**Kick-off: palm-sized guarded camera quadcopter (cinewhoop)**

Pilots who film inside houses, workshops and sports halls need a camera quadcopter that can brush a wall and fly on. We will make 50 a year.

**What it must do**
- 75 mm motor diagonal, 40 mm propellers, two-cell supply.
- Ready to fly, with its pack: no more than 120 x 120 mm in plan, 60 mm high and 100 g.
- Full thrust at least twice the take-off weight, and three minutes of hover per pack.
- No blade may touch a flat wall, whatever the heading.
- It must survive a 35 g bump on its edge, head-on or at a corner.
- Camera tilt set by hand from 0 to 25 degrees upward.
- Packs are changed in the field without tools, and no loose lead may reach a propeller.
- All electronics stay within their ratings in air up to 45 °C.

**What it must take**
- 1103 motors, 11,000 rpm/V: four M1.6 threads on an 8.5 mm circle, 1.5 mm shaft.
- Video unit 30 x 30 mm, 3.5 mm holes on a 25.5 mm square, 5 W.
- Camera 14 mm wide, with two M2 threads a side, 15.5 mm apart.
- The pilots' own packs: 7.4 V, 300 mAh, 75C, 34 x 20 x 12 mm, 17 g, with an XT30 plug and a three-way XH balance plug.
- Our own flight electronics, on the usual 25.5 mm M2 pattern.

**Who makes it**
We are a small model-aircraft workshop with a lathe, a mill, a laser cutter, several kinds of 3D printer and an electronics bench. Outside suppliers do sheet metal, moulding, casting, composite plate, circuit boards and springs.

---

Heights count from the guard's underside. The nose points to -y.

## What the limits mean in newtons

1. **Thrust.** At the 100 g limit, twice the weight is 1.96 N, or 0.49 N a rotor. I expect 0.53 N at 60,000 rpm, an estimate still to be tested, and take 0.55 N as the load on the parts.
2. **Bumps.** I aim for 85 g. At 35 g that gives 0.085 x 35 x 9.81 = 29 N, so I take 30 N on a ring. The 17 g pack pushes with 5.8 N, taken as 6 N. The 2.9 g camera pushes with 1 N.

## Keeping blades off walls

3. **Motors above, propellers below.** With motors under the propellers, spokes must cross each ring in the fast wash, and a knock on the ring goes straight into a motor mount. I hang the motors under a separate X frame instead, so the bores stay open. The arms then stand in the slower intake air.
4. **Rings as bumpers.** The bore is 45.2 mm, which in plan leaves 2.6 mm round a 40 mm propeller, so it can be fitted from below. The lip is 54.2 mm across, so a flat wall stops 7.1 mm from the tips. At 6.6 mm high they would leave the tips turning about level with the rim, open to fingers and curtains from the side. I make them 9.6 mm high, 0.9 mm past the blades' highest point, for about 3 g more plastic. Their mouths flare away from the tips, so I accept little duct thrust.

## Fitting a 25.5 mm board between four propellers

5. **Turn the board by 45 degrees.** Set square, its 7 mm posts would come within 16 mm of the rotor axes, inside the 20 mm blade radius. Turned, the posts lie on the craft's centre lines, 24.3 mm from the axes at their nearest. The 32 mm board lies clear of the discs in plan, apart from the tab that carries its USB socket to the right side.
6. **One screw line per post.** Separate fixings for each tier would double the screws. Four M2 screws run up through guard, board and frame into inserts in the tray. The front and rear ones are 25 mm long and also hold the battery cradle; the side ones are 20 mm.
7. **Brass past the silicone.** The board rides on grommets to spare its gyro. Two sleeves, each standing 2 mm above its print, meet inside each grommet and bridge the 4 mm between post and frame, so the screws don't crush the silicone. Their spigots locate the prints. A pin on the guard passes a notch in the board and enters the frame, so both fit one way only.

## Holding warm motors

8. **ASA frame, 2.4 mm thick.** It stays firm to about 95 °C; PETG softens near 80 °C. Cut composite plate would be stiffer but has no bosses, so it would need loose spacers. Thrust is a small load: a 5 x 2.4 mm strut carries half of the 0.55 N about 20 mm out, which gives 1.1 MPa. The motor screw settles the thickness: an M1.6 x 4 keeps 1.6 mm in the motor and stops 0.5 mm short of the coils.
9. **Rotor drive.** The propeller presses directly on the shaft, and thrust seats it against the bell, which passes it to the motor's lower bearing.

| | Needed (estimate) | Available |
|---|---|---|
| Hover torque | 1.2 mN m | 2.0 rated |
| Full-thrust torque | 2.6 mN m | 3.5 peak, for seconds |
| Speed | 60,000 rpm | 7.4 x 11,000 = 81,400 unloaded |

## Carrying the video unit and camera

10. **Tray and canopy.** The video unit floats on soft mounts between them, with 0.6 mm free above and below. Windows in roof and tray let its 5 W out.
11. **Camera cage in one with the canopy.** A separate bracket would add a joint at the nose. The upper screws are the pivot. The lower ones clamp in curved slots whose ends stop the tilt at 0 and 25 degrees. A 1 N bump midway between the screws needs only 0.5 N of friction at the slots.

## A pack that swaps by hand

12. **Under the floor.** On the roof the pack would cover the video unit's window. Below, it lies crosswise in a strap, between two end stops that take the 6 N sideways. Without feet the craft would land on its pack, and a crushed cell can burn. So the cradle has three, which reach 4 mm below the strap's lap: two beside the strap on the craft's left, and one at the pack's right end, between its leads. They measure 4.4 x 3 mm, so 5 N sideways on a tip, 18 mm below the plate, gives 14 MPa at the root. The plate is weaker: beside a left foot it is 4.2 mm wide and 1.2 mm thick, so the same 90 N mm could give it 90 MPa, more than PETG bears. I count on 2 N there, which gives 36 MPa, until the plate is made 2 mm thick, where 5 N gives 32 MPa.
13. **Plugs in clips.** A fence guides the pack's leads. The XT30 sits in a clip behind the pack and the balance plug in its own clip. The craft's lead is tied at the rear web, lies in a fork on the rear waist and turns down outside it to the plug.

## Current and heat

14. **Supply.** The peak is 19 A. The pack gives 75 x 0.3 = 22.5 A, the XT30 takes 30 A briefly, and the board has a 20 A fuse. The video unit has its own 1.25 A fuse.
15. **Cooling.** Three vents in each rear wall lead propeller wash past the power transistors. This is the design's weakest point; see the check.

## Making 50 a year

Moulds for five different shapes make no sense at 50 a year, so the plastic parts are filament prints.
- **Guard:** PETG, floor on the bed, so a ring knock runs along the layers.
- **Motor frame:** ASA, solid, top on the bed, bosses upward.
- **Tray:** PETG, solid round its inserts, top on the bed.
- **Canopy:** PETG, flat roof on the bed; cheeks and pillars rise without support.
- **Cradle:** PETG, solid, flat top on the bed.
- **Sleeves:** brass C360, turned from bar.
- **Flight board:** FR4, six layers, 1.2 mm.
- **Bought:** motors, propellers, video unit, camera, receiver, plugs, grommets, inserts, screws, ties, strap.

## Assembly, from the floor up

1. Lay the strap over the guard's floor and pass its ends through the slots, while that room is open.
2. Fit the flight board, its lead already soldered, with grommets and sleeves.
3. Screw the motors to the frame, tape the receiver on, lower the frame and plug in.
4. Seat the tray by its two pegs and drive the side screws from below.
5. Slide the cradle over the strap's ends and onto its two sleeves, and drive the front and rear screws. Tie the motor leads to the arms.
6. Seat the video unit and aerial and plug in harness, aerial and camera. Lay on the canopy with its camera and drive six screws.
7. Tie the cables clear of the bells, solder the XT30 to the lead and tie that lead at the rear web.
8. Test each motor's direction, then press the propellers on from below, two blades straddling the cradle's corner.
9. Strap the pack in and clip its plugs.

The post, canopy and motor screws are only snug, so the prints don't creep; a nylon patch locks them. The camera's screws sit on spring washers. Propellers change from below. Reaching the flight board means taking the stack apart, which I accept for having only four post screws.

## Check against the brief

The model that follows still lacks the heat sink called for below, and no craft is released without it. Its weight must then go into the 85 g, the thrust ratio, the hover time and the bump load, whose 30 N covers only 30 / (35 x 9.81) = 0.087 kg.

- **75 mm diagonal, 40 mm propellers, two cells:** met.
- **Plan 120 x 120 mm:** met, 107.2 x 107.2 over the rings; the plugged-in lead may stand a few millimetres out behind them.
- **Height 60 mm:** met, 58.0 from feet to screw heads.
- **100 g:** not shown. 85 g is the aim, but the bought parts come to about 56 g and the prints, if solid, to 34 g; with board, sleeves and wires that is nearer 95 g, before the heat sink, bumper and skid plate. Lighten the prints and weigh the first craft.
- **Twice the weight:** to be tested; 4 x 0.53 / 0.83 N is about 2.5, or 2.3 at 95 g, and less as the pack empties.
- **Three minutes:** missed on estimate at 95 g, and to be tested. Hover takes 4.6 W at each shaft. At two-thirds efficiency, plus 5 W of video, that is 33 W. Using 80% of 2.2 Wh gives about 3.2 minutes; at half efficiency it is only 2.5. Those are for 85 g; at 95 g the 3.2 drops to about 2.8, so save that weight or ask the buyer for a larger pack.
- **Flat wall:** met, 7.1 mm. Curtains or fingers can still reach the blades from above the rim, and fingers from below. The rings rise past the blades, which shuts the way in from the side only, and the flight board stops all motors as soon as one is blocked, which limits a cut but cannot prevent it. The buyer must still say whether the rings need a mesh.
- **35 g bump:** to be tested on the rings and the camera cage, with the 34 N of a 100 g craft; thicken what cracks. The pack's 6 N puts about 6 MPa into the cradle's plate sideways; head-on the strap must hold it off the front left foot.
- **Tilt 0 to 25 degrees:** met, the slots' ends stop the lower screws there.
- **Pack change:** met, no tools: strap and clips open by hand.
- **Loose leads:** to be tested with the pilots' packs, whose leads may differ in length and must pass either side of the right foot. The craft's own lead has about 8 mm of slack, behind the rings.
- **45 °C air:** missed on estimate. The flight board loses about 4 W and may reach 200 °C, against 125 °C for its chips. The PETG beside it would soften too. The transistors need a heat sink in the propellers' intake air, above the blades, that keeps the PETG well below 80 °C as well, and it may cost some thrust. Measure this before any craft is delivered. The video unit, the motors on their ASA frame and the pack have no heat sum yet: work them out too, and give any that runs too hot more air or a heat sink of its own.
- **Given parts:** met: 8.5 mm motor circles, 25.5 mm squares for board and video unit, 14.2 mm between the cheeks for the 14 mm camera, 34.6 mm between the stops for the 34 mm pack.

Still open: the camera cage reaches 44 mm forward and the waist between the front rings only 39.6 mm, so a narrow post can hit the cage first, which calls for a bumper ahead of it. The feet keep the pack off a flat floor, but a stone between them can still crush a cell, which can burn; a skid plate must close that gap. A hard skid can break a left foot off its thin plate: thicken the plate there to 2 mm, push one sideways on the first craft, thicken it further if it gives below 5 N, and never fly with a foot missing. The XT30 is the only hard cut-off.

design.py (build123d, millimetres) builds the pieces and their assembly, and ends with product, the parts list, where each made piece names the folder of its shop programs. Its other words: bodies: what moves as one, the first standing still; joins: how the copies of a body hold; joints: a tree, each at 0 in the pose drawn; holds_by: the pair that keeps a setting, or hand, or load; stops: copies that meet at the end of a range; cables: drawn only; order: each copy with the way it comes from, and how far; show: about six seconds of the product at work; in_place: wound, tied or threaded where it sits; yearly: how many are made in a year; spec: the ratings, loads, sizes and flows of such a product; turn: leaves its place by turning; drives: what moves each axis; tools: tool points with their payload; balances: it walks, flies, swims or balances. Part 1 of 2:

FILE: design.py
"""Printed 75 mm pusher cinewhoop: four 1103 motors, 40 mm propellers, two cells. The nose points to -y."""
import math

from build123d import *


UP = (Align.CENTER, Align.CENTER, Align.MIN)
DOWN = (Align.CENTER, Align.CENTER, Align.MAX)

# Layout. Heights count from the guard's underside.
MOTOR_XY = 26.5  # 75 mm wheelbase
MOTOR_R = MOTOR_XY * math.sqrt(2)
STACK = 25.5  # standard 25.5 x 25.5 M2 pattern of flight boards and video units
POST_AT = STACK / math.sqrt(2)  # the flight board lies turned by 45 degrees
M2_CLEAR, M16_CLEAR = 2.3, 1.8
LEAD_IN = 0.3
PLAY, RELIEF = 0.3, 0.2  # across a pilot in its printed seat, and under its end

# Guard. Its rings fend off walls and furniture; the blades turn below their rim.
BORE_R, FOOT_R, MOUTH_R, LIP_R = 22.6, 24.5, 25, 27.1
RING_H, THROAT_H, FOOT_H, LIP_T, HOLLOW_R, INLET_R = 9.6, 2.8, 0.6, 1, 9, 12
WAIST_R = 5
WEB_T, FLANGE_T, FLANGE_ROOT_W, WEB_FILLET, FLANGE_BLEND = 1.6, 1.6, 6.6, 1.4, 12
WEB_LOW = 7  # height of the webs at the waists, which leaves room for the battery lead
POST_D, POST_H, POST_EDGE, WALL_H, WALL_FOOT = 7, 11.6, 0.8, 10, 0.8
FLOOR_T = 1.2
VENTS, VENT_PITCH, VENT_W, VENT_Z = 3, 4.8, 3.2, (2.8, 8.4)  # in each rear wall
HEAD_BORE_D, HEAD_BORE_H = 4.2, 4.6  # in the side posts
EYE_Y, EYE_Z, EYE_D = 31, 6, 2.4  # in the rear web, for the tie of the battery lead
FORK_ANGLE, PRONG_ARC, FORK_H = 24, 26, 4.4  # on the rear waist, for the same lead
KEY_D, KEY_AT, KEY_IN = 2.4, -8.7, 1.4  # along the flight board's rear right edge, and its depth in the frame
WAIST_AT = MOTOR_XY + math.sqrt((LIP_R + WAIST_R) ** 2 - MOTOR_XY**2)
WAIST_ANGLE = math.degrees(math.asin(MOTOR_XY / (LIP_R + WAIST_R)))

# Battery, cradle and strap
PACK_L, PACK_W, PACK_H = 34, 20, 12
CRADLE_T, CRADLE_BOSS_H, STOP_T, STOP_H, STOP_W = 1.2, 2, 2.2, 3.4, 13
CLIP_WALL, CLIP_PLAY, BARB, DOCK_ROOT, STOW_ROOT = 1.2, 0.1, 0.3, 2.4, 2  # the clips' arms taper from their roots
DOCK_Y, DOCK_PAD = 24, 1.6  # wire end of the pack's XT30 plug in its clip, and the pad above it
DOCK_RIB_H = 2  # two ribs carry that clip to the rear screw
STOW_X, STOW_Y = -14, -14.3  # wire end of the balance plug in its clip
FENCE_X, FENCE_Y, FENCE_H, FENCE_ROOT = (-16, -8), 14, 10, 3  # keeps the pack's leads along its side
STRAP_W, STRAP_T, STRAP_TAIL, STRAP_LAP, TAIL_Z = 10, 1, 13, 17, -5
LAP_LOW = CRADLE_T + PACK_H + 2 * STRAP_T  # depth of the strap's lap under the guard
FEET = [(7.8, 12.1, 4.4, 3), (7.8, -12.1, 4.4, 3), (-19.5, -3, 3, 4.4)]  # x, y and size in x and y; the last stands between the pack's leads
GROUND = LAP_LOW + 4  # the craft stands on the cradle's feet, clear of the strap's lap

# Flight board on its grommets
BOARD_W, BOARD_T, BOARD_CORNER, BOARD_HOLE, NOTCH_D = 32, 1.2, 3.2, 4, 3.2
TAB_OUT, TAB_ROOT, TAB_CORNER = 10, 4, 1  # carries the USB-C socket out to the craft's right side
GROMMET_D, GROMMET_FLANGE = 5.4, 1
SLEEVE_D, SLEEVE_BORE, SLEEVE_EDGE, SLEEVE_MOUTH, SLEEVE_ROOT = 3, 2.2, 0.1, 0.15, 0.2
COLLAR_D, COLLAR_T, SPIGOT = 4.4, 0.4, 1
SLEEVE_L = COLLAR_T + GROMMET_FLANGE + BOARD_T / 2  # two meet in each grommet
BOARD_Z = POST_H + COLLAR_T + GROMMET_FLANGE
BOARD_TOP = BOARD_Z + BOARD_T
PAD_OUT, SUPPLY_AT, SUPPLY_HOLE = 14.2, (-2.2, -5.5), 1.6  # plus and minus, along the rear right edge
SOCKET_AT, SOCKET_OUT = -5.2, 15.4  # along the edge, and the mouth: harness at the rear left, receiver at the front left
MOTOR_SOCKET_AT, PIN_OUT, PIN_HOLE = 3.1, 11.6, 0.5  # along each edge, and the row of its pins
CAP_D, CAP_H = 5, 5.8
KEY = ((-KEY_AT - BOARD_W / 2) / math.sqrt(2), (BOARD_W / 2 - KEY_AT) / math.sqrt(2))  # in the craft's x and y

# Motor frame
FRAME_Z, FRAME_T = 18.2, 2.4  # leaves 1.6 of an M1.6 x 4 screw in the motor, 0.5 short of its coils
FRAME_TOP = FRAME_Z + FRAME_T
PAD_D, PAD_HOLE = 12.4, 3.6
FRAME_HALF, FRAME_FLAT, NECK_W = 21, 8, 6.4
STRUT_W, BAR_W, BOSS_D = 5, 4, 5.8
SHELF_Y = -3.5  # rear edge of the receiver's shelf
FRAME_CLEAR = 2.6  # ISO 273 coarse for M2: sleeves and pegs locate the frame, the post screws only pass it
PEG_TRAVEL = 0.6  # of the tray's right peg in its slot, as the two prints shrink differently

# Motor 1103; depths count from its mounting face
MOTOR_PCD, MOTOR_THREAD = 8.5, 1.6
BASE_D, BASE_T, BASE_ARM_W, TUBE_D = 11.4, 1.8, 2.9, 4.8
BELL_D, BELL_RIM, BELL_SKIRT, CAP_T, MOTOR_H = 13.5, 2.9, 7.4, 0.5, 9.5
SPOKES, SPOKE_W, SEAT_D = 5, 1.5, 5
STATOR_D, STATOR_AT, STATOR_H, TEETH, TOOTH_W = 11, 3.3, 3, 9, 0.8
COIL = [(0, 1.7, 4.4), (0.9, 2.4, 5.4), (1.8, 2.7, 4.8)]  # from the tooth's root, width, height
MAGNETS, MAGNET_T, MAGNET_H, AIR_GAP = 12, 0.6, 3.6, 0.15
SHAFT_D, SHAFT_OUT = 1.5, 5
BEARING_D, BEARING_H, BEARING_AT, RACE_D = 4, 2, (0.9, 5.2), 2.2  # 681X, 1.5 x 4 x 2
SHIM_T, CLIP_T, GROOVE_D = 0.2, 0.25, 1.1

# Propeller; heights count from the hub's face on the motor
PROP_D, HUB_D, HUB_H, BLADES, PROP_PRESS = 40, 9, 6, 3, 0.01
BLADE = [  # radius, leading edge y and z, trailing edge y and z, thickness
    (3.4, -2.2, -0.5, 2.1, -4.2, 0.9),
    (6, -3.9, -0.2, 1.3, -4.3, 0.8),
    (8, -5.2, -0.1, 0.8, -4.3, 0.8),
    (10.5, -6.3, -0.1, 0.7, -4.1, 0.7),
    (13, -5.9, -0.3, 1.1, -3.6, 0.7),
    (16, -4.5, -0.7, 1.9, -2.9, 0.6),
    (PROP_D / 2 - 0.3, -2.4, -1, 2.9, -2.1, 0.5),  # its corners reach the full diameter
]
ROTORS = [  # name, angle of its arm, angle of a blade, sense seen from above
    ("front left", -45, 246, -1),
    ("rear left", 45, -5, 1),
    ("rear right", 135, 20, -1),
    ("front right", 225, 217, 1),
]

# Tray
TRAY_Z, TRAY_T, TRAY_W, TRAY_FRONT, TRAY_REAR = 26, 2, 31, -21.6, 29.8
LEG_D = 6.4
PEG_AT, PEG_L = 4.6, 1.8  # two pegs, beside the rear and the right leg, seat the tray one way only
INSERT_D, INSERT_L, SHORT_INSERT_L = 3, 4, 3  # M2 heat-set inserts
TRAY_TOP = TRAY_Z + TRAY_T
CONE_D, CONE_H, CONE_WEB = 4.2, 1.6, 3.8  # bosses under the tray
PIPE_SEAT = 0.6  # how deep the video unit's sleeves stand in the tray
TRAY_WINDOW_W, TRAY_WINDOWS = 18, ((-13.5, -3), (3, 13.5))

# Video unit
VIDEO_Y, VIDEO_Z, VIDEO_W, VIDEO_T = STACK / 2, 30.2, 30, 0.8
USB_W, USB_H, LOWER_SHIELD_H = 8.9, 3.2, 1.6  # the unit floats 0.6 under the roof and 0.6 over the tray
MOUNT_D, MOUNT_NECK, PIPE_D, PIPE_BORE = 4.6, 3.5, 2.8, 2.1  # the soft mounts, and the sleeves in them
PLUG_Y, USB_Y = 6.9, 16.9
VIDEO_ROWS = [(0.4, -7, -1), (2.5, -7, -1), (4.6, -1, 7), (6.7, -7, 7)]  # x, first y, last y of its small parts
AERIAL_Y, AERIAL_Z, AERIAL_D, AERIAL_TIP_D = -5.6, 31.1, 6.2, 4.2
AERIAL_X = (-11, -3, 17)  # root, shoulder, tip
UFL_X, UFL_Y = 0.6, 25.6
LINK_X, LINK_Y = -4, 0.7  # mouth of the camera cable's socket

# Canopy
ROOF_Z, ROOF_T, ROOF_W, ROOF_REAR = 34.8, 2, 30.4, 28.2
ROOF_TOP = ROOF_Z + ROOF_T
PIPE_L = ROOF_Z - TRAY_TOP + PIPE_SEAT
TAPER_Y = (-2, -24.4)
WINDOW_W, WINDOW_Y = 20.6, (2.2, 23.2)
HATCH_W, HATCH_Y = 14, (-2.6, -15.6)
NOSE_SCREW_X, NOSE_SCREW_Y, PILLAR_D = 5.1, -17.9, 4.6
CAGE_W, CHEEK_T, CAGE_REAR, CAGE_TOP_Y, CAGE_LEAN = 14.2, 2, -26.2, -41, 8
CHEEK_R, TOE_R, HEEL_R, GUSSET_Y, GUSSET_Z = 19.4, 2.4, 4, -16, 26.2
LINTEL_T, LINTEL_H, ARCH_R, BROW, CHEEK_EDGE = 1.5, 3.4, 4.4, 0.7, 0.5

# Camera; its origin is the pivot
PIVOT_Y, PIVOT_Z, CAMERA_HOLES = -34, 31.2, 15.5
TILT, TILT_MAX = 8, 25
CAMERA_FRONT, CAMERA_LUG, CAMERA_BODY, CAMERA_BACK, LENS_D = 5.3, 2.3, 13.4, 5.4, 9.6
CAMERA_W, CAMERA_DOME = 14, 20  # standard 14 mm camera; its screws draw the cheeks in by 0.1 a side
BOOT_L, BOOT_RISE = 4, 2  # flat end of its cable
WASHER_D, WASHER_T = 4.5, 0.3

# Plugs
SH_PITCH, SH_H, SH_DEEP, SH_RIM = 1, 2.9, 4.2, 2  # JST SH, 1.0 mm pitch
PB_PITCH, PB_H, PB_DEEP, PB_RIM, PB_NOSE = 1.25, 3.5, 5.5, 1.75, 4.45  # Molex PicoBlade, 1.25 mm pitch; its mouth lies PB_NOSE before its pins
PLUG_IN, PLUG_OUT, SOCKET_WALL = 3, 1, 0.5
XH_W, XH_T, XH_L, XH_PITCH = 9, 4, 7.5, 2.5  # JST XH, three ways
XT_W, XT_T, XT_L, XT_PITCH, CUP_D, CUP_L = 10.2, 5.2, 10, 5, 2.2, 2.4  # XT30
XT_BODY, XT_NOSE, XT_GROOVE, XT_GROOVE_DEEP = 6, 6, (1, 3.4), 0.4  # of the female half
SHRINK_D, SHRINK_L = 3.2, 7
LEAD_D, HARNESS_D, PHASE_D, SIGNAL_D, COAX_D = 1.8, 1, 0.7, 0.6, 1.1  # wires, over their insulation
PLUG_GRIP = 0.02  # of plugs in their sockets and sleeves on their cups
RADIO_Y, RADIO_W, TAPE_T = -9, 10, 0.8

# Ties
TIE_AT, TIE_W, TIE_T, KNOT_D = 28.2, 1.6, 0.4, 2.3

POSTS = [(POST_AT, 0), (0, POST_AT), (-POST_AT, 0), (0, -POST_AT)]
SIDE_POSTS, END_POSTS = POSTS[0::2], POSTS[1::2]
PEGS = [(PEG_AT, POST_AT), (-POST_AT, -PEG_AT)]
VIDEO_HOLES = [(x * STACK / 2, VIDEO_Y + y * STACK / 2) for x in (-1, 1) for y in (-1, 1)]
NOSE_HOLES = [(x * NOSE_SCREW_X, NOSE_SCREW_Y) for x in (-1, 1)]
MOTOR_HOLES = [(MOTOR_PCD / 2, 0), (0, MOTOR_PCD / 2), (-MOTOR_PCD / 2, 0), (0, -MOTOR_PCD / 2)]


def polar(r, angle):
    return r * math.cos(math.radians(angle)), r * math.sin(math.radians(angle))


def below_pivot(r, angle):
    """y and z of a point that hangs r under the camera's pivot, swung forward by angle."""
    down, forward = polar(r, angle)
    return PIVOT_Y - forward, PIVOT_Z - down


def lead_in(bore):
    """The chamfer at the mouth of a hole that runs up from z = 0."""
    with BuildPart() as mouth:
        Cone(bore / 2 + LEAD_IN, bore / 2, LEAD_IN, align=UP)
    return mouth.part


def seat(pilot, depth):
    """The seat of a pilot, with its lead-in; it runs up from z = 0."""
    with BuildPart() as hole:
        Cylinder((pilot + PLAY) / 2, depth, align=UP)
        add(lead_in(pilot + PLAY))
    return hole.part


def slotted_seat(pilot, depth, travel):
    """A seat that leaves its pilot free along x, with its lead-in; it runs up from z = 0."""
    with BuildPart() as slot:
        with BuildSketch():
            SlotCenterToCenter(travel, pilot + PLAY)
        extrude(amount=depth)
        with BuildSketch():
            SlotCenterToCenter(travel, pilot + PLAY + 2 * LEAD_IN)
        extrude(amount=LEAD_IN, taper=45)
    return slot.part


def duct_section(plane):
    """The ring's wall about a rotor axis: a straight throat, a flared inlet, a flat rim, a hollow outside."""
    with BuildSketch(plane) as section:
        with BuildLine():
            Polyline((BORE_R, THROAT_H), (BORE_R, 0), (FOOT_R, 0), (FOOT_R, FOOT_H))
            RadiusArc((FOOT_R, FOOT_H), (LIP_R, RING_H - LIP_T), HOLLOW_R)
            Polyline((LIP_R, RING_H - LIP_T), (LIP_R, RING_H), (MOUTH_R, RING_H))
            RadiusArc((BORE_R, THROAT_H), (MOUTH_R, RING_H), INLET_R)
        make_face()
    return section.sketch


def make_guard():
    section = duct_section(Plane((MOTOR_XY, MOTOR_XY, 0), x_dir=(*polar(1, -WAIST_ANGLE), 0), z_dir=(*polar(1, -WAIST_ANGLE - 90), 0)))
    in_ring = lambda angle: Vector(MOTOR_XY, MOTOR_XY) + Vector(polar(BORE_R + 0.2, -angle))
    root, knee, tip = Vector(POST_AT, FLANGE_ROOT_W / 2 - 0.4), in_ring(WAIST_ANGLE), in_ring(WAIST_ANGLE - FLANGE_BLEND)
    web_end, web_top = WAIST_AT - WAIST_R - 1.2, POST_H - POST_EDGE - 0.2
    with BuildPart() as quarter:
        revolve(section, Axis((MOTOR_XY, MOTOR_XY, 0), (0, 0, 1)), 90 + 2 * WAIST_ANGLE)
        revolve(section, Axis((WAIST_AT, 0, 0), (0, 0, 1)), 2 * WAIST_ANGLE)
        with BuildSketch(Plane.XZ):  # web, rising from the waist to the post
            Polygon((POST_AT, 0), (web_end - 2.2, 0), (web_end - 1.4, WEB_LOW), (POST_AT + POST_D / 2, web_top), (POST_AT, web_top), align=None)
        extrude(amount=WEB_T / 2, both=True)
        with BuildSketch():  # its foot flange, which widens and sweeps into the rings
            with BuildLine():
                edge = Line(root, root + (knee - root) * 0.7)
                TangentArc(edge @ 1, tip, tangent=edge % 1)
                Polyline(tip, tip + Vector(0.6, -0.4), knee + Vector(0.4, -0.6), (knee.X, 0), (POST_AT, 0), root)
            make_face()
            mirror(about=Plane.XZ)
            with Locations((WAIST_AT, 0)):
                Circle(WAIST_R + LIP_R - BORE_R - 1, mode=Mode.SUBTRACT)
        extrude(amount=FLANGE_T)
        with BuildSketch(Plane.YZ.offset(POST_AT)):  # blend between web and flange
            with Locations((0, FLANGE_T)):
                Rectangle(WEB_T + 2 * WEB_FILLET, WEB_FILLET, align=(Align.CENTER, Align.MIN))
            with Locations(*[(s * (WEB_T / 2 + WEB_FILLET), FLANGE_T + WEB_FILLET) for s in (-1, 1)]):
                Circle(WEB_FILLET, mode=Mode.SUBTRACT)
        extrude(amount=web_end - 2 - POST_AT)
        with BuildSketch(Plane((0, 0, 0), x_dir=(1, 1, 0), z_dir=(1, -1, 0))):  # wall from post to post, coved into its foot
            with Locations((STACK / 2, 0)):
                Rectangle(WEB_T, WALL_H, align=(Align.CENTER, Align.MIN))
                Rectangle(WEB_T / 2 + WALL_FOOT, FLANGE_T + WALL_FOOT, align=Align.MIN)
                with Locations((WEB_T / 2 + WALL_FOOT, FLANGE_T + WALL_FOOT)):
                    Circle(WALL_FOOT, mode=Mode.SUBTRACT)
        extrude(amount=STACK / 2, both=True)
    with BuildPart() as post:
        Cylinder(POST_D / 2, POST_H, align=UP)
        fillet(post.edges().group_by(Axis.Z)[-1], POST_EDGE)
    with BuildPart() as key:  # passes the flight board's notch and enters the frame, so that both fit one way only
        Cylinder(KEY_D / 2, FRAME_Z + KEY_IN, align=UP)
        chamfer(key.edges().group_by(Axis.Z)[-1], LEAD_IN)
    with BuildPart() as prong:
        with BuildSketch(Plane.XZ):
            with Locations((WAIST_R + 0.1, RING_H)):
                Rectangle(LIP_R - MOUTH_R - 0.2, FORK_H, align=Align.MIN)
        revolve(axis=Axis.Z, revolution_arc=PRONG_ARC)
        chamfer(prong.edges().group_by(Axis.Z)[-1], 2 * LEAD_IN)
    with BuildPart() as guard:
        with PolarLocations(0, 4):
            add(quarter.part)
        with BuildSketch():  # floor, with the strap's slots
            Rectangle(STACK, STACK, rotation=45)
            add(strap_slots(), mode=Mode.SUBTRACT)
        extrude(amount=FLOOR_T)
        with Locations(*POSTS):
            add(post.part)
        with Locations(KEY):
            add(key.part)
        with BuildSketch():  # rib from the key to the rear post
            SlotCenterPoint((Vector(KEY) + Vector(0, POST_AT)) / 2, KEY, WEB_T)
        extrude(amount=web_top)
        with Locations((0, WAIST_AT)):  # fork that keeps the battery lead on the centre line
            for start in (FORK_ANGLE, -FORK_ANGLE - PRONG_ARC):
                add(prong.part, rotation=(0, 0, start - 90))
        with Locations(*POSTS):
            Cylinder(M2_CLEAR / 2, POST_H, align=UP, mode=Mode.SUBTRACT)
        with Locations(*[(x, y, POST_H) for x, y in POSTS]):  # for the sleeves of the flight board
            add(seat(SLEEVE_D, SPIGOT + RELIEF), rotation=(180, 0, 0), mode=Mode.SUBTRACT)
        with Locations(*SIDE_POSTS):
            Cylinder(HEAD_BORE_D / 2, HEAD_BORE_H, align=UP, mode=Mode.SUBTRACT)
            add(lead_in(HEAD_BORE_D), mode=Mode.SUBTRACT)
        with Locations(*END_POSTS):  # for the sleeves that locate the cradle
            Cylinder((COLLAR_D + PLAY) / 2, COLLAR_T, align=UP, mode=Mode.SUBTRACT)
            with Locations((0, 0, COLLAR_T)):
                add(seat(SLEEVE_D, SLEEVE_L - COLLAR_T + RELIEF), mode=Mode.SUBTRACT)
        for s in (-1, 1):  # the propellers' wash enters here, passes the power transistors and leaves over the wall
            with BuildSketch(Plane((*polar(STACK / 2, 90 + 45 * s), sum(VENT_Z) / 2), x_dir=(1, s, 0), z_dir=(-s, 1, 0))):
                with GridLocations(VENT_PITCH, 0, VENTS, 1):
                    SlotOverall(VENT_Z[1] - VENT_Z[0], VENT_W, rotation=90)
            extrude(amount=WEB_T, both=True, mode=Mode.SUBTRACT)
        with BuildSketch(Plane.YZ):
            with Locations((EYE_Y, EYE_Z)):
                Circle(EYE_D / 2)
        extrude(amount=WEB_T, both=True, mode=Mode.SUBTRACT)
    return guard.part


def strap_slots():
    with BuildSketch() as slots:
        with GridLocations(0, PACK_W + STRAP_T, 1, 2):
            Rectangle(STRAP_W + 2 * PLAY, STRAP_T + 2 * PLAY)
    return slots.sketch


def plug_clip(thick, deep, length, root):
    """Two barbed arms that hang from z = 0 and take a plug standing on edge; it lies along y, from y = 0."""
    inside, outside = thick / 2 + CLIP_PLAY, thick / 2 + CLIP_PLAY + CLIP_WALL
    rise = BARB + CLIP_PLAY
    with BuildPart() as clip:
        with BuildSketch(Plane.XZ):
            Polygon((inside, 0), (inside, CLIP_PLAY - deep), (inside - rise, -deep - BARB), (inside, -deep - BARB - 2 * rise), (outside, -deep - BARB - 2 * rise), (inside + root, 0), align=None)
            mirror(about=Plane.YZ)
        extrude(amount=-length)
    return clip.part


def make_cradle():
    """Stops the pack at both ends, keeps it off the ground and holds its two plugs away from the propellers. Its top is z = 0"""
    end, ear = PACK_L / 2 + PLAY, STRAP_W + 9
    dock_w, stow_w = XT_T + 2 * (CLIP_PLAY + DOCK_ROOT), XH_T + 2 * (CLIP_PLAY + STOW_ROOT)
    with BuildPart() as cradle:
        with BuildSketch():
            RectangleRounded(2 * end, PACK_W, 2)
            Rectangle(2 * (end + STOP_T), STOP_W)
            RectangleRounded(ear, PACK_W + 2 * (STRAP_T + 2), 2)
            SlotCenterToCenter(2 * POST_AT, POST_D, rotation=90)
            Rectangle(dock_w, DOCK_Y + XT_BODY, align=(Align.CENTER, Align.MIN))  # tail, out to the XT30's clip
            with Locations((FENCE_X[0], 0)):  # roof over the pack's leads
                Rectangle(-FENCE_X[0], FENCE_Y + FENCE_ROOT, align=Align.MIN)
            with Locations((STOW_X - CLIP_WALL - CLIP_PLAY, 0)):  # roof over the balance plug
                Rectangle(CLIP_WALL + CLIP_PLAY - STOW_X, stow_w / 2 - STOW_Y, align=(Align.MIN, Align.MAX))
            add(strap_slots(), mode=Mode.SUBTRACT)
        extrude(amount=-CRADLE_T)
        with BuildSketch(Plane.XZ):  # end stops, each with a lead-in for the pack
            low = -CRADLE_T - STOP_H
            Polygon((end, 0), (end, low + 0.6), (end + 0.6, low), (end + STOP_T, low), (end + STOP_T, 0), align=None)
            mirror(about=Plane.YZ)
        extrude(amount=STOP_W / 2, both=True)
        with BuildSketch(Plane.YZ.offset(FENCE_X[0])):  # fence
            with Locations((FENCE_Y, -CRADLE_T)):
                Polygon((0, 0), (0, -FENCE_H), (CLIP_WALL, -FENCE_H), (FENCE_ROOT, 0), align=None)
        extrude(amount=FENCE_X[1] - FENCE_X[0], dir=(1, 0, 0))
        with Locations((0, DOCK_Y, -CRADLE_T)):  # XT30 clip: its ribs lie in the plug's finger grooves
            add(plug_clip(XT_T, DOCK_PAD + XT_W - 0.4, XT_BODY, DOCK_ROOT))
            Box(XT_T - 2, XT_BODY, DOCK_PAD, align=(Align.CENTER, Align.MIN, Align.MAX))
            with Locations((0, sum(XT_GROOVE) / 2)), GridLocations(XT_T + 2 * CLIP_PLAY, 0, 2, 1):
                Box(2 * XT_GROOVE_DEEP, XT_GROOVE[1] - XT_GROOVE[0] - 2 * PLAY, DOCK_PAD + XT_W - 2, align=DOWN)
        for s in (-1, 1):  # ribs from its arms on past the rear screw, against the push that mates the plugs
            with BuildSketch(Plane.YZ.offset(s * dock_w / 2)):
                with Locations((0, -CRADLE_T)):
                    Polygon((PACK_W / 2 + 2 * STRAP_T, 0), (POST_AT, -DOCK_RIB_H), (DOCK_Y, -DOCK_RIB_H), (DOCK_Y, 0), align=None)
            extrude(amount=DOCK_ROOT, dir=(-s, 0, 0))
        with Locations((STOW_X, STOW_Y, -CRADLE_T)):  # balance plug's clip, between two stops
            with Locations((1, 0)):
                add(plug_clip(XH_T, XH_W, XH_L - 2, STOW_ROOT), rotation=(0, 0, -90))
            with Locations((XH_L / 2, 0)), GridLocations(XH_L + 2 * CLIP_PLAY + CLIP_WALL, 0, 2, 1):
                Box(CLIP_WALL, XH_T - 1, CLIP_WALL, align=DOWN)
        for x, y, wide, deep in FEET:
            with Locations((x, y)):
                Box(wide, deep, GROUND, align=DOWN)
        with Locations(*END_POSTS):
            Cylinder(BOSS_D / 2, CRADLE_BOSS_H, align=DOWN)
            Cylinder(M2_CLEAR / 2, CRADLE_BOSS_H, align=DOWN, mode=Mode.SUBTRACT)
            add(seat(SLEEVE_D, SPIGOT + RELIEF), rotation=(180, 0, 0), mode=Mode.SUBTRACT)
    return cradle.part


def make_motor_frame():
    """Its underside, where the motors hang, is z = 0."""
    neck = (MOTOR_R - PAD_D / 2 + 1) / math.sqrt(2)
    near, far = neck - NECK_W / math.sqrt(8), neck + NECK_W / math.sqrt(8)
    boss_h = FRAME_Z - POST_H - 2 * SLEEVE_L
    rear_peg, right_peg = (Vector(x, y, FRAME_T) for x, y in PEGS)
    with BuildSketch() as side:  # one hollow side, from pad to pad
        with BuildLine():
            Line((-FRAME_FLAT, FRAME_HALF), (FRAME_FLAT, FRAME_HALF))
            for s in (-1, 1):
                TangentArc((s * FRAME_FLAT, FRAME_HALF), (s * near, far), tangent=(s, 0))
                Polyline((s * near, far), (s * MOTOR_XY, MOTOR_XY), (0, 0))
        make_face()
    with BuildSketch() as window:  # between two struts and the diamond
        corner, foot = FRAME_HALF - STRUT_W, (STACK + BAR_W) / math.sqrt(2) - FRAME_HALF + STRUT_W
        Polygon((corner, corner), (foot, corner), (corner, foot), align=None)
        fillet(window.vertices(), 1)
    with BuildPart() as frame:
        with BuildSketch():
            with PolarLocations(0, 4):
                add(side.sketch)
            with GridLocations(2 * MOTOR_XY, 2 * MOTOR_XY, 2, 2):
                Circle(PAD_D / 2)
                Circle(PAD_HOLE / 2, mode=Mode.SUBTRACT)
                with Locations(*MOTOR_HOLES):
                    Circle(M16_CLEAR / 2, mode=Mode.SUBTRACT)
            with PolarLocations(0, 4):
                add(window.sketch, mode=Mode.SUBTRACT)
        extrude(amount=FRAME_T)
        with BuildSketch() as vent:  # air to the flight board
            tip = (STACK - BAR_W) / math.sqrt(2)
            Polygon((tip + SHELF_Y, SHELF_Y), (tip, 0), (0, tip), (-tip, 0), (-tip - SHELF_Y, SHELF_Y), align=None)
            fillet(vent.vertices().group_by(Axis.Y)[0], 1.5)
            fillet(vent.vertices().filter_by_position(Axis.Y, 0, tip), 4)
        extrude(amount=FRAME_T, mode=Mode.SUBTRACT)
        with Locations(*POSTS):
            Cylinder(BOSS_D / 2, boss_h, align=DOWN)
            Cylinder(FRAME_CLEAR / 2, 4 * FRAME_T, mode=Mode.SUBTRACT)
        with Locations(*[(x, y, -boss_h) for x, y in POSTS]):  # for the sleeves of the flight board
            add(seat(SLEEVE_D, SPIGOT + RELIEF), mode=Mode.SUBTRACT)
        with Locations(rear_peg):  # a round seat places the tray
            add(seat(KEY_D, FRAME_T), rotation=(180, 0, 0), mode=Mode.SUBTRACT)
        with Locations(Plane(right_peg, x_dir=rear_peg - right_peg, z_dir=(0, 0, -1))):  # a slot that points at that seat keeps it from turning
            add(slotted_seat(KEY_D, FRAME_T, PEG_TRAVEL), mode=Mode.SUBTRACT)
        with Locations(KEY):
            add(seat(KEY_D, FRAME_T), mode=Mode.SUBTRACT)
    return frame.part


def make_tray():
    """The underside of its plate is z = 0."""
    leg_h = TRAY_Z - FRAME_TOP
    with BuildPart() as tray:
        with BuildSketch():
            with Locations((0, (TRAY_FRONT + TRAY_REAR) / 2)):
                RectangleRounded(TRAY_W, TRAY_REAR - TRAY_FRONT, 1.2)
            SlotCenterToCenter(2 * POST_AT, LEG_D)
            for y0, y1 in TRAY_WINDOWS:
                with Locations((0, (y0 + y1) / 2)):
                    RectangleRounded(TRAY_WINDOW_W, y1 - y0, 1.2, mode=Mode.SUBTRACT)
        extrude(amount=TRAY_T)
        with Locations(*POSTS):
            Cylinder(LEG_D / 2, leg_h, align=DOWN)
        with BuildSketch(Plane.XY.offset(TRAY_T)):  # ribs that carry the pegs
            for peg, post in zip(PEGS, POSTS[1:]):
                SlotCenterPoint((Vector(peg) + Vector(post)) / 2, peg, KEY_D + 2 * PLAY)
        extrude(amount=-leg_h - TRAY_T)
        with Locations(*[(x, y, -leg_h) for x, y in PEGS]):
            Cylinder(KEY_D / 2, PEG_L, align=DOWN)
        chamfer(tray.edges().group_by(Axis.Z)[0], LEAD_IN)
        with BuildSketch():  # webs from the legs to the bosses beside them
            with GridLocations(POST_AT + STACK / 2, 0, 2, 1):
                Rectangle(POST_AT - STACK / 2, CONE_WEB)
            with Locations((0, NOSE_SCREW_Y)):
                Rectangle(2 * NOSE_SCREW_X, CONE_WEB)
        extrude(amount=-CONE_H)
        with Locations(*VIDEO_HOLES, *NOSE_HOLES):
            Cone(CONE_D / 2, CONE_D / 2 + 0.5, CONE_H, align=DOWN)
            Cylinder(INSERT_D / 2, 2 * (TRAY_T + CONE_H), mode=Mode.SUBTRACT)
        with Locations(*[(x, y, TRAY_T) for x, y in VIDEO_HOLES + NOSE_HOLES]):
            add(lead_in(INSERT_D), rotation=(180, 0, 0), mode=Mode.SUBTRACT)
        with Locations(*[(x, y, -leg_h) for x, y in POSTS]):  # seats of the heat-set inserts
            Cylinder(INSERT_D / 2, INSERT_L + 1.6, align=UP, mode=Mode.SUBTRACT)
            add(lead_in(INSERT_D), mode=Mode.SUBTRACT)
    return tray.part


def make_canopy():
    """Drawn at its height over the guard's underside."""
    nose_w = CAGE_W + 2 * CHEEK_T
    lean = math.tan(math.radians(CAGE_LEAN))
    front = lambda z: CAGE_TOP_Y - (ROOF_TOP - z) * lean
    low = PIVOT_Z - CHEEK_R
    with BuildSketch() as plan:
        half = [(ROOF_W / 2, ROOF_REAR), (ROOF_W / 2, TAPER_Y[0]), (nose_w / 2, TAPER_Y[1]), (nose_w / 2, front(low))]
        Polygon(*[(-x, y) for x, y in half], *half[::-1], align=None)
        fillet(plan.vertices().group_by(Axis.Y)[-1], 2.4)
    with BuildPart() as canopy:
        with BuildSketch(Plane.YZ) as side:  # roof, gusset and cheek from the side
            with BuildLine():
                toe, heel = below_pivot(CHEEK_R, 35), below_pivot(CHEEK_R, -24)
                Polyline(heel, (CAGE_REAR, GUSSET_Z), (GUSSET_Y, ROOF_Z), (ROOF_REAR, ROOF_Z), (ROOF_REAR, ROOF_TOP), (CAGE_TOP_Y, ROOF_TOP), (front(toe[1]), toe[1]))
                ThreePointArc((front(toe[1]), toe[1]), below_pivot(CHEEK_R, 0), heel)
            make_face()
            fillet(side.vertices().sort_by_distance(heel)[0], HEEL_R)
            fillet(side.vertices().sort_by(Axis.X)[0], TOE_R)
        extrude(amount=ROOF_W, both=True)
        extrude(plan.sketch, amount=ROOF_TOP, dir=(0, 0, 1), mode=Mode.INTERSECT)
        chamfer(canopy.edges().group_by(Axis.Z)[-1].sort_by(Axis.Y)[0], BROW)
        with BuildSketch():  # the room between cheeks and gussets
            half = [(ROOF_W / 2 - CHEEK_T, TAPER_Y[0]), (CAGE_W / 2, TAPER_Y[1]), (CAGE_W / 2, CAGE_TOP_Y - 10)]
            Polygon(*[(-x, y) for x, y in half], *half[::-1], align=None)
        extrude(amount=ROOF_Z, mode=Mode.SUBTRACT)
        with BuildSketch(Plane.XY.offset(ROOF_Z)) as windows:
            with Locations((0, sum(WINDOW_Y) / 2)):
                Rectangle(WINDOW_W, WINDOW_Y[1] - WINDOW_Y[0])
            Polygon((-WINDOW_W / 2, HATCH_Y[0]), (-HATCH_W / 2, HATCH_Y[1]), (HATCH_W / 2, HATCH_Y[1]), (WINDOW_W / 2, HATCH_Y[0]), align=None)
            fillet(windows.vertices(), 0.8)
            with Locations((0, CAGE_REAR)):
                Rectangle(CAGE_W, CAGE_REAR - CAGE_TOP_Y - LINTEL_T, align=(Align.CENTER, Align.MAX))
        extrude(amount=ROOF_T, mode=Mode.SUBTRACT)
        with BuildSketch(Plane((0, CAGE_TOP_Y, ROOF_TOP), x_dir=(1, 0, 0), z_dir=(0, -1, lean))):  # arch over the lens
            with Locations((0, -1)):
                Rectangle(CAGE_W, LINTEL_H + ARCH_R - 1, align=(Align.CENTER, Align.MAX))
            with Locations((0, -LINTEL_H)):
                RectangleRounded(CAGE_W + 0.2, 4 * ARCH_R, ARCH_R, align=(Align.CENTER, Align.MAX), mode=Mode.SUBTRACT)
        extrude(amount=-LINTEL_T + 0.2)
        with Locations(*[(x, y, ROOF_Z) for x, y in NOSE_HOLES]):  # pillars that stand on the tray
            Cylinder(PILLAR_D / 2, ROOF_Z - TRAY_TOP, align=DOWN)
        with Locations(*[(x, y, TRAY_TOP) for x, y in VIDEO_HOLES + NOSE_HOLES]):
            Cylinder(M2_CLEAR / 2, ROOF_TOP - TRAY_TOP, align=UP, mode=Mode.SUBTRACT)
        with Locations(*[(x, y, ROOF_Z) for x, y in VIDEO_HOLES]):  # for the sleeves of the video unit
            add(seat(PIPE_D, SPIGOT + RELIEF), mode=Mode.SUBTRACT)
        with BuildSketch(Plane.YZ):  # pivot, and the slot whose ends stop the tilt
            with Locations((PIVOT_Y, PIVOT_Z)):
                Circle(M2_CLEAR / 2)
            with BuildLine(mode=Mode.PRIVATE) as track:
                ThreePointArc(*[below_pivot(CAMERA_HOLES, a) for a in (0.5, TILT, TILT_MAX - 0.5)])
            SlotArc(track.edges()[0], M2_CLEAR)
        extrude(amount=nose_w, both=True, mode=Mode.SUBTRACT)
        chamfer(canopy.edges().group_by(Axis.Z)[-1].filter_by_position(Axis.Y, CAGE_TOP_Y + 2 * BROW, ROOF_REAR), LEAD_IN)
        fillet([canopy.edges().sort_by_distance((s * nose_w / 2, front(GUSSET_Z), GUSSET_Z))[0] for s in (-1, 1)], CHEEK_EDGE)
    return canopy.part


def board_outline():
    """A square with a tab at its front right edge, and a notch for the guard's key."""
    half, root = BOARD_W / 2, BOARD_W / 2 - 2 * TAB_OUT + TAB_ROOT
    square = [(-half, -half), (half, -half), (half, half), (-half, half)]
    tab = [(-half - TAB_OUT, half - TAB_OUT), (-half - TAB_ROOT, root), (-half, root)]
    with BuildSketch() as outline:
        Polygon(*square, *tab, align=None)
        for corners, radius in ((square, BOARD_CORNER), (tab, TAB_CORNER)):
            fillet([outline.vertices().sort_by_distance(p)[0] for p in corners], radius)
        with Locations((-KEY_AT, half)):
            Circle(NOTCH_D / 2, mode=Mode.SUBTRACT)
        with GridLocations(STACK, STACK, 2, 2):
            Circle(BOARD_HOLE / 2, mode=Mode.SUBTRACT)
    return outline.sketch


def make_flight_board():
    with BuildPart() as board:
        with BuildSketch():
            add(board_outline())
            with PolarLocations(PIN_OUT, 4), Locations((0, MOTOR_SOCKET_AT)), GridLocations(0, PB_PITCH, 1, 3):
                Circle(PIN_HOLE / 2, mode=Mode.SUBTRACT)
            with Locations(*[(-t, PAD_OUT) for t in SUPPLY_AT]):
                Circle(SUPPLY_HOLE / 2, mode=Mode.SUBTRACT)
        extrude(amount=BOARD_T)
    return board.part


def collared_sleeve(outside, bore, length):
    """Carries a screw's pull past a soft mount. Its collar, at z = 0, spreads it on the print, and the spigot below locates it there"""
    inner, r = bore / 2, outside / 2
    with BuildPart() as sleeve:
        with BuildSketch(Plane.XZ) as section:
            Polygon((inner, -SPIGOT), (r, -SPIGOT), (r, 0), (COLLAR_D / 2, 0), (COLLAR_D / 2, COLLAR_T), (r, COLLAR_T), (r, length), (inner, length), align=None)
            fillet(section.vertices().sort_by_distance((r, COLLAR_T))[0], SLEEVE_ROOT)
            chamfer([section.vertices().sort_by_distance((r, z))[0] for z in (-SPIGOT, length)], SLEEVE_EDGE)
            chamfer(section.vertices().sort_by_distance((inner, -SPIGOT))[0], SLEEVE_MOUTH)  # the screw enters here
        revolve(axis=Axis.Z)
    return sleeve.part


def make_sleeve():
    return collared_sleeve(SLEEVE_D, SLEEVE_BORE, SLEEVE_L)


def make_video_sleeve():
    return collared_sleeve(PIPE_D, PIPE_BORE, PIPE_L)


def spool(outside, neck, bore, below, groove, above):
    """A soft mount whose groove takes a board, drawn as fitted: squeezed by about a seventh of its height."""
    height = below + groove + above
    with BuildPart() as mount:
        with BuildSketch(Plane.XZ) as section:
            Polygon((bore / 2, 0), (outside / 2, 0), (outside / 2, below), (neck / 2, below), (neck / 2, below + groove), (outside / 2, below + groove), (outside / 2, height), (bore / 2, height), align=None)
            chamfer(section.vertices().group_by(Axis.X)[0], SLEEVE_ROOT)
            rims = section.vertices().group_by(Axis.X)[-1].sort_by(Axis.Y)
            fillet([rims[0], rims[-1]], 0.4)
        revolve(axis=Axis.Z)
    return mount.part


def make_grommet():
    return spool(GROMMET_D, BOARD_HOLE, SLEEVE_D, GROMMET_FLANGE, BOARD_T, GROMMET_FLANGE)


def make_video_mount():
    return spool(MOUNT_D, MOUNT_NECK, PIPE_D, VIDEO_Z - TRAY_TOP, VIDEO_T, ROOF_Z - COLLAR_T - VIDEO_Z - VIDEO_T)


def ring(outside, bore, top, height):
    """A plain ring that hangs from the depth top."""
    with BuildPart() as part:
        with BuildSketch(Plane.XY.offset(-top)):
            Circle(outside / 2)
            Circle(bore / 2, mode=Mode.SUBTRACT)
        extrude(amount=-height)
    return part.part


def make_motor_base():
    with BuildPart() as base:
        with BuildSketch():
            SlotOverall(BASE_D, BASE_ARM_W)
            SlotOverall(BASE_D, BASE_ARM_W, rotation=90)
            Circle(TUBE_D / 2 + 0.5)
            with Locations(*MOTOR_HOLES):
                Circle(MOTOR_THREAD / 2, mode=Mode.SUBTRACT)
        extrude(amount=-BASE_T)
        Cylinder(TUBE_D / 2, BEARING_AT[1] + BEARING_H, align=DOWN)
        Cylinder(BEARING_D / 2 - 0.3, MOTOR_H, align=DOWN, mode=Mode.SUBTRACT)
        Cylinder(BEARING_D / 2, BEARING_AT[0] + BEARING_H, align=DOWN, mode=Mode.SUBTRACT)
        with Locations((0, 0, -BEARING_AT[1])):
            Cylinder(BEARING_D / 2, BEARING_H, align=DOWN, mode=Mode.SUBTRACT)
    return base.part


def make_motor_stator():
    with BuildPart() as stator:
        with BuildSketch(Plane.XY.offset(-STATOR_AT)):
            Circle(STATOR_D / 2)
            Circle(STATOR_D / 2 - 0.45, mode=Mode.SUBTRACT)
            with PolarLocations(STATOR_D / 2, TEETH, 180 / TEETH):
                Rectangle(2, 0.7, mode=Mode.SUBTRACT)
            with PolarLocations(0, TEETH):
                Rectangle(STATOR_D / 2 - 0.2, TOOTH_W, align=(Align.MIN, Align.CENTER))
            Circle(TUBE_D / 2 + 0.5)
            Circle(TUBE_D / 2, mode=Mode.SUBTRACT)
        extrude(amount=-STATOR_H)
    return stator.part


def make_motor_winding():
    """Nine coils and the links between them, their turns drawn as one solid"""
    root, middle = TUBE_D / 2 + 0.55, -STATOR_AT - STATOR_H / 2
    with BuildPart() as coil:
        for out, wide, high in COIL:
            with BuildSketch(Plane.YZ.offset(root + out)):
                with Locations((0, middle)):
                    SlotOverall(high, wide, rotation=90)
        loft()
        with Locations((0, 0, middle)):
            Box(2 * STATOR_D, TOOTH_W, STATOR_H, mode=Mode.SUBTRACT)
    with BuildPart() as winding:
        with PolarLocations(0, TEETH):
            add(coil.part)
        add(ring(2 * root + 0.5, 2 * root - 0.4, STATOR_AT - 0.25, 0.2))
    return winding.part


def make_motor_bell():
    """Steel flux ring above a five-spoke aluminium cap."""
    inner, rim = STATOR_D / 2 + AIR_GAP + MAGNET_T, BELL_SKIRT + CAP_T
    with BuildPart() as bell:
        with BuildSketch(Plane.XZ):
            Polygon((SHAFT_D / 2, -MOTOR_H), (SEAT_D / 2, -MOTOR_H), (SEAT_D / 2 + 0.4, 0.4 - MOTOR_H), (BELL_D / 2 - 1, 0.6 - MOTOR_H), (BELL_D / 2, -rim - 0.2), (BELL_D / 2, -BELL_SKIRT - 0.1), (SEAT_D / 2, -rim), (RACE_D / 2, -rim + 0.3), (RACE_D / 2, -BEARING_AT[1] - BEARING_H), (SHAFT_D / 2, -BEARING_AT[1] - BEARING_H), align=None)
        revolve(axis=Axis.Z)
        with BuildSketch():
            Circle(SEAT_D / 2 + 0.2)
            with PolarLocations(0, SPOKES):
                Rectangle(BELL_D, SPOKE_W, align=(Align.MIN, Align.CENTER))
        extrude(amount=-MOTOR_H, mode=Mode.INTERSECT)
        with BuildSketch(Plane.XZ):
            Polygon((inner, -BELL_RIM), (inner, -rim), (BELL_D / 2, -rim), (BELL_D / 2, -BELL_SKIRT - 0.1), (BELL_D / 2 - 0.1, -BELL_SKIRT), (BELL_D / 2, -BELL_SKIRT + 0.1), (BELL_D / 2, -BELL_RIM - 0.1), (BELL_D / 2 - 0.1, -BELL_RIM), align=None)
        revolve(axis=Axis.Z)
    return bell.part


def make_motor_magnet():
    with BuildPart() as magnet:
        with BuildSketch(Plane.XZ):
            with Locations((STATOR_D / 2 + AIR_GAP, -BELL_RIM - 0.1)):
                Rectangle(MAGNET_T, MAGNET_H, align=(Align.MIN, Align.MAX))
        revolve(axis=Axis.Z, revolution_arc=0.8 * 360 / MAGNETS)
    return magnet.part


def make_motor_shaft():
    with BuildPart() as shaft:
        Cylinder(SHAFT_D / 2, MOTOR_H + SHAFT_OUT, align=DOWN)
        chamfer(shaft.edges().filter_by(GeomType.CIRCLE), 0.15)
        add(ring(2 * SHAFT_D, GROOVE_D, BEARING_AT[0] - SHIM_T - CLIP_T, CLIP_T), mode=Mode.SUBTRACT)
    return shaft.part


def make_bearing_outer():
    """Outer ring with its two shields."""
    with BuildPart() as race:
        add(ring(BEARING_D, BEARING_D - 0.7, 0, BEARING_H))
        for top in (0.1, BEARING_H - 0.2):
            add(ring(BEARING_D - 0.5, RACE_D + 0.1, top, 0.1))
    return race.part


def make_bearing_inner():
    """Inner ring, with its balls drawn as one band"""
    with BuildPart() as race:
        add(ring(RACE_D, SHAFT_D, 0, BEARING_H))
        add(ring(BEARING_D - 0.76, RACE_D - 0.2, BEARING_H / 2 - 0.3, 0.6))
    return race.part


def make_motor_shim():
    return ring(RACE_D + 0.4, SHAFT_D, BEARING_AT[0] - SHIM_T, SHIM_T)


def make_motor_clip():
    with BuildPart() as clip:
        add(ring(RACE_D + 0.5, GROOVE_D, BEARING_AT[0] - SHIM_T - CLIP_T, CLIP_T))
        Box(RACE_D, GROOVE_D - 0.2, MOTOR_H, align=(Align.MIN, Align.CENTER, Align.CENTER), mode=Mode.SUBTRACT)
    return clip.part


def propeller(sense):
    """Three swept, square-tipped blades that blow downward when they turn in that sense."""
    with BuildPart() as blade:
        for r, y0, z0, y1, z1, thick in BLADE:
            nose, tail = Vector(-sense * y0, z0), Vector(-sense * y1, z1)
            chord = tail - nose
            up = Vector(-chord.Y, chord.X).normalized() * -sense
            with BuildSketch(Plane.YZ.offset(r)):
                with BuildLine():
                    Spline(nose, nose + chord * 0.3 + up * thick * 0.9, nose + chord * 0.7 + up * thick * 0.65, tail + up * 0.15)
                    Spline(nose - up * 0.25, nose + chord * 0.3 - up * thick * 0.1, nose + chord * 0.7 + up * thick * 0.05, tail - up * 0.1)
                    Line(nose, nose - up * 0.25)
                    Line(tail + up * 0.15, tail - up * 0.1)
                make_face()
        loft()
    with BuildPart() as prop:
        Cylinder(HUB_D / 2, HUB_H, align=DOWN)
        with PolarLocations(0, BLADES):
            add(blade.part)
        with BuildSketch(Plane.XY.offset(-HUB_H)):  # the hub is cored between three ribs
            Circle(HUB_D / 2 - 0.8)
            Circle(SHAFT_D / 2 + 1.3, mode=Mode.SUBTRACT)
            with PolarLocations(0, BLADES):
                Rectangle(HUB_D, 0.8, align=(Align.MIN, Align.CENTER), mode=Mode.SUBTRACT)
        extrude(amount=HUB_H - 0.8, mode=Mode.SUBTRACT)
        Cylinder((SHAFT_D - PROP_PRESS) / 2, HUB_H, align=DOWN, mode=Mode.SUBTRACT)
        Cone(SHAFT_D / 2 - 0.1, SHAFT_D / 2 + LEAD_IN, LEAD_IN + 0.1, align=DOWN, mode=Mode.SUBTRACT)
    return prop.part


def make_propeller_cw():
    return propeller(-1)


def make_propeller_ccw():
    return propeller(1)


def make_video_board():
    """The video unit's board with its chips; the origin is the middle of its underside."""
    with BuildPart() as board:
        with BuildSketch():
            RectangleRounded(VIDEO_W, VIDEO_W, 2)
            with GridLocations(STACK, STACK, 2, 2):
                Circle(MOUNT_NECK / 2, mode=Mode.SUBTRACT)
        extrude(amount=VIDEO_T)
        with Locations((-6.6, -3.6, VIDEO_T)):  # memory
            Box(11, 11, 1.2, align=UP)
        with Locations((UFL_X, UFL_Y - VIDEO_Y, VIDEO_T)):  # U.FL socket, under its plug
            Cylinder(1, 0.9, align=UP)
        with Locations((LINK_X, LINK_Y - VIDEO_Y, VIDEO_T)):  # socket of the camera cable
            Box(2.6, 5, 1.6, align=(Align.MAX, Align.CENTER, Align.MIN))
    return board.part


def make_video_shield():
    with BuildPart() as can:
        with BuildSketch(Plane.XY.offset(VIDEO_T)):
            with Locations((-4.6, 6.4)):
                RectangleRounded(14, 8.8, 2.8)
        extrude(amount=2.4)
        fillet(can.edges().group_by(Axis.Z)[-1], 1.1)
    return can.part


def make_video_underside():
    """Shield over the processor and the radio"""
    with BuildPart() as can:
        with BuildSketch():
            RectangleRounded(20, 21, 1.5)
        extrude(amount=-LOWER_SHIELD_H)
    return can.part


def make_video_parts():
    """The field of small parts beside the shield, drawn as one piece"""
    with BuildPart() as parts:
        with BuildSketch(Plane.XY.offset(VIDEO_T)):  # their tracks
            for x, y0, y1 in VIDEO_ROWS:
                with Locations((x, (y0 + y1) / 2)):
                    Rectangle(0.2, y1 - y0 + 4)
            with Locations((3.6, -1)):
                Rectangle(7, 0.2)
        extrude(amount=0.05)
        with BuildSketch(Plane.XY.offset(VIDEO_T)):
            with Locations(*[(x, y) for x, y0, y1 in VIDEO_ROWS for y in range(y0, y1 + 1, 2)]):
                Rectangle(1.6, 1.25)
        extrude(amount=0.45)
        with Locations((4.6, -3.4, VIDEO_T)):
            Box(2, 2.8, 0.9, align=UP)
        with Locations((4.8, 10.4, VIDEO_T)):
            Box(4.4, 4, 1.3, align=UP)
    return parts.part


def make_video_usb():
    """USB-C receptacle; the origin is under its mouth, which faces +x."""
    with BuildPart() as usb:
        with BuildSketch(Plane.YZ):
            with Locations((0, USB_H / 2)):
                RectangleRounded(USB_W, USB_H, 1.3)
        extrude(amount=-7)
        with BuildSketch(Plane.YZ):
            with Locations((0, USB_H / 2)):
                RectangleRounded(8.3, 2.56, 1)
        extrude(amount=-6.2, mode=Mode.SUBTRACT)
    return usb.part

def make_video_usb_tongue():
    with BuildPart() as tongue:
        with BuildSketch(Plane.YZ.offset(-6.2)):
            with Locations((0, USB_H / 2)):
                RectangleRounded(8.3, 2.56, 1)
        extrude(amount=4.2)
        with Locations((-1.2, 0, USB_H / 2)):
            Box(1.6, 6.7, 0.7)
    return tongue.part


def plug_nose(width, height, grip=0):
    """Section of a plug in its socket; two chamfered corners key it."""
    with BuildSketch(Plane.YZ) as section:
        with Locations((0, height / 2)):
            Rectangle(width - 2 * SOCKET_WALL - 0.4 + grip, height - 2 * SOCKET_WALL + grip)
        chamfer(section.vertices().group_by(Axis.Y)[-1], SOCKET_WALL)
    return section.sketch


def wire_socket(width, height, deep):
    """The origin is under its mouth, which faces +x."""
    with BuildPart() as socket:
        Box(deep, width, height, align=(Align.MAX, Align.CENTER, Align.MIN))
        extrude(plug_nose(width, height), amount=-PLUG_IN, mode=Mode.SUBTRACT)
    return socket.part


def wire_plug(width, height):
    """In the coordinates of its socket."""
    with BuildPart() as plug:
        extrude(plug_nose(width, height, PLUG_GRIP), amount=-PLUG_IN)
        chamfer(plug.edges().group_by(Axis.X)[0], LEAD_IN)
        with Locations((0, 0, height / 2)):
            Box(PLUG_OUT, width - 0.8, height - 0.4, align=(Align.MIN, Align.CENTER, Align.CENTER))
    return plug.part


def make_socket():
    return wire_socket(6 * SH_PITCH + SH_RIM, SH_H, SH_DEEP)


def make_plug():
    return wire_plug(6 * SH_PITCH + SH_RIM, SH_H)


def make_receiver_socket():
    return wire_socket(4 * SH_PITCH + SH_RIM, SH_H, SH_DEEP)


def make_receiver_plug():
    return wire_plug(4 * SH_PITCH + SH_RIM, SH_H)


def make_motor_socket():
    return wire_socket(3 * PB_PITCH + PB_RIM, PB_H, PB_DEEP)


def make_motor_plug():
    return wire_plug(3 * PB_PITCH + PB_RIM, PB_H)


def make_aerial():
    """Sleeve dipole along x."""
    root, shoulder, tip = AERIAL_X
    with BuildPart() as aerial:
        with BuildSketch() as section:
            Polygon((root, 0), (tip - 2, 0), (tip - 2, 1.3), (tip, 1.3), (tip, AERIAL_TIP_D / 2), (shoulder + 1.6, AERIAL_TIP_D / 2), (shoulder, AERIAL_D / 2), (root, AERIAL_D / 2), align=None)
            fillet([v for v in section.vertices() if v.Y > 2 and v.X < tip], 0.8)
        revolve(axis=Axis.X)
    return aerial.part


def make_camera_housing():
    """Domed front, with a lug for two M2 screws a side above and below the body."""
    middle = -CAMERA_HOLES / 2
    with BuildPart() as housing:
        with BuildSketch(Plane.YZ):
            with Locations((CAMERA_LUG, middle)):
                RectangleRounded(CAMERA_LUG + CAMERA_FRONT + 1, CAMERA_HOLES + 2 * CAMERA_LUG, 1.2, align=(Align.MAX, Align.CENTER))
        extrude(amount=CAMERA_W / 2, both=True)
        with Locations((0, CAMERA_DOME - CAMERA_FRONT, middle)):
            Sphere(CAMERA_DOME, mode=Mode.INTERSECT)
        with BuildSketch(Plane.XZ):
            with Locations((0, middle)):
                RectangleRounded(CAMERA_W - 1.6, CAMERA_BODY, 1.5)
        extrude(amount=-CAMERA_BACK)
        with BuildSketch(Plane.XZ.offset(1)):
            with Locations((0, middle)):
                Circle(LENS_D / 2 + 0.05)
        extrude(amount=CAMERA_FRONT, mode=Mode.SUBTRACT)
        with BuildSketch(Plane.YZ):
            with Locations((0, 0), (0, -CAMERA_HOLES)):
                Circle(1)
        extrude(amount=CAMERA_W, both=True, mode=Mode.SUBTRACT)
    return housing.part


def make_camera_barrel():
    """Stepped lens barrel along z, which is the line of sight."""
    with BuildPart() as barrel:
        with BuildSketch(Plane.XZ):
            Polygon((0, 0), (LENS_D / 2, 0), (LENS_D / 2, 3.6), (LENS_D / 2 - 0.2, 3.8), (3.7, 3.8), (3.5, 3.4), (2.9, 3.4), (2.5, 2.9), (2.1, 2.9), (2.1, 2), (0, 2), align=None)
        revolve(axis=Axis.Z)
    return barrel.part


def make_camera_lens():
    with BuildPart() as lens:
        with BuildSketch(Plane.XZ):
            with BuildLine():
                Polyline((0, 3.4), (0, 2), (2.1, 2), (2.1, 2.8))
                TangentArc((0, 3.4), (2.1, 2.8), tangent=(1, 0))
            make_face()
        revolve(axis=Axis.Z)
    return lens.part


def make_camera_board():
    """Sensor board, with the socket of the camera cable at its top and that cable's flat end."""
    with BuildPart() as board:
        with BuildSketch(Plane.XZ.offset(-CAMERA_BACK)):
            with Locations((0, -CAMERA_HOLES / 2 + 1)):
                RectangleRounded(CAMERA_W - 2.2, CAMERA_BODY + 2.6, 1.5)
        extrude(amount=-0.8)
        with Locations((0, CAMERA_BACK + 0.8, 0.2)):
            Box(7.4, 1.2, 2.2, align=(Align.CENTER, Align.MIN, Align.CENTER))
        for back, rise, width in ((0, 0, 7), (BOOT_L, BOOT_RISE, 5)):
            with BuildSketch(Plane.XZ.offset(-CAMERA_BACK - 2 - back)):
                with Locations((0, 0.6 + rise)):
                    SlotOverall(width, 1.2)
        loft()
    return board.part


def make_receiver():
    """2.4 GHz receiver with its ceramic aerial"""
    with BuildPart() as radio:
        Box(RADIO_W, RADIO_W, 0.8, align=UP)
        with Locations((-2.2, -0.6, 0.8)):
            Box(4, 4, 0.8, align=UP)
        with Locations((2.8, -2.6, 0.8)):
            Box(3, 3, 2.6, align=UP)
    return radio.part


def make_receiver_tape():
    with BuildPart() as tape:
        Box(RADIO_W, RADIO_W, TAPE_T, align=UP)
    return tape.part


def make_capacitor():
    """Hangs under the flight board"""
    with BuildPart() as can:
        Cylinder(CAP_D / 2, CAP_H, align=DOWN)
        fillet(can.edges().group_by(Axis.Z)[0], 0.4)
        Box(CAP_D + 0.3, CAP_D + 0.3, 1, align=DOWN)
    return can.part


def make_battery():
    """Two pouch cells in one wrap, strapped on but unplugged: joining the two XT30 plugs switches the craft on"""
    with BuildPart() as pack:
        Box(PACK_L, PACK_W, PACK_H, align=DOWN)
        fillet(pack.edges(), 1.5)
    return pack.part


def make_strap():
    """Hook-and-loop band round the pack, the cradle and the guard's floor. It laps itself under the pack and up its front; its end lies forward under the nose web."""
    inside, front, low = FLOOR_T + CRADLE_T + PACK_H, -PACK_W / 2 - 1.5 * STRAP_T, STRAP_T / 2 - LAP_LOW
    with BuildPart() as strap:
        with BuildSketch(Plane.YZ):
            with BuildLine():
                FilletPolyline((front + STRAP_LAP, low), (front, low), (front, TAIL_Z), (front - STRAP_TAIL, TAIL_Z), radius=1.5 * STRAP_T)
                offset(amount=STRAP_T / 2, kind=Kind.INTERSECTION)
            make_face()
            with Locations((0, FLOOR_T - inside / 2)):
                RectangleRounded(PACK_W + 2 * STRAP_T, inside + 2 * STRAP_T, STRAP_T)
                Rectangle(PACK_W, inside, mode=Mode.SUBTRACT)
        extrude(amount=STRAP_W / 2, both=True)
    return strap.part


def xt30(grip, nose, pins):
    """XT30 shell along z from its wire end: square on the plus side and chamfered on the minus side, as its key."""
    with BuildPart() as plug:
        with BuildSketch() as section:
            Rectangle(XT_W, XT_T)
            chamfer(section.vertices().group_by(Axis.X)[-1], 1.5)
            fillet(section.vertices().group_by(Axis.X)[0], 0.8)
        extrude(amount=grip)
        with BuildSketch(Plane.XY.offset(XT_GROOVE[0])):  # finger grip
            Rectangle(XT_W + 2, XT_T + 2)
            SlotOverall(XT_W - 0.6, XT_T - 2 * XT_GROOVE_DEEP, mode=Mode.SUBTRACT)
        extrude(amount=XT_GROOVE[1] - XT_GROOVE[0], mode=Mode.SUBTRACT)
        with BuildSketch(Plane.XY.offset(grip)):
            offset(section.sketch, -0.7)
        extrude(amount=nose, mode=Mode.ADD if nose > 0 else Mode.SUBTRACT)
        with Locations((0, 0, grip + nose)), GridLocations(XT_PITCH, 0, 2, 1):
            Cylinder(1, 5, align=UP if pins else DOWN, mode=Mode.ADD if pins else Mode.SUBTRACT)
        with GridLocations(XT_PITCH, 0, 2, 1):  # solder cups
            Cylinder(CUP_D / 2, CUP_L, align=DOWN)
    return plug.part


def make_power_plug():
    return xt30(XT_L, -XT_NOSE, True)


def make_battery_plug():
    return xt30(XT_BODY, XT_NOSE, False)


def make_shrink_sleeve():
    """Over a solder cup of the plug and the wire's end."""
    cup = (CUP_D - PLUG_GRIP) / 2
    with BuildPart() as sleeve:
        with BuildSketch(Plane.XZ):
            Polygon((cup, 0), (cup, -CUP_L), (LEAD_D / 2, -CUP_L - 1), (LEAD_D / 2, -SHRINK_L), (LEAD_D / 2 + 0.4, -SHRINK_L), (SHRINK_D / 2, -CUP_L), (SHRINK_D / 2, 0), align=None)
        revolve(axis=Axis.Z)
    return sleeve.part


def make_balance_plug():
    """JST XH housing of three ways, along z from its wire end"""
    with BuildPart() as plug:
        Box(XH_W, XH_T, XH_L, align=UP)
        with Locations((0, 0, XH_L)), GridLocations(XH_PITCH, 0, 3, 1):
            Box(1, 1, 5, align=DOWN, mode=Mode.SUBTRACT)
    return plug.part
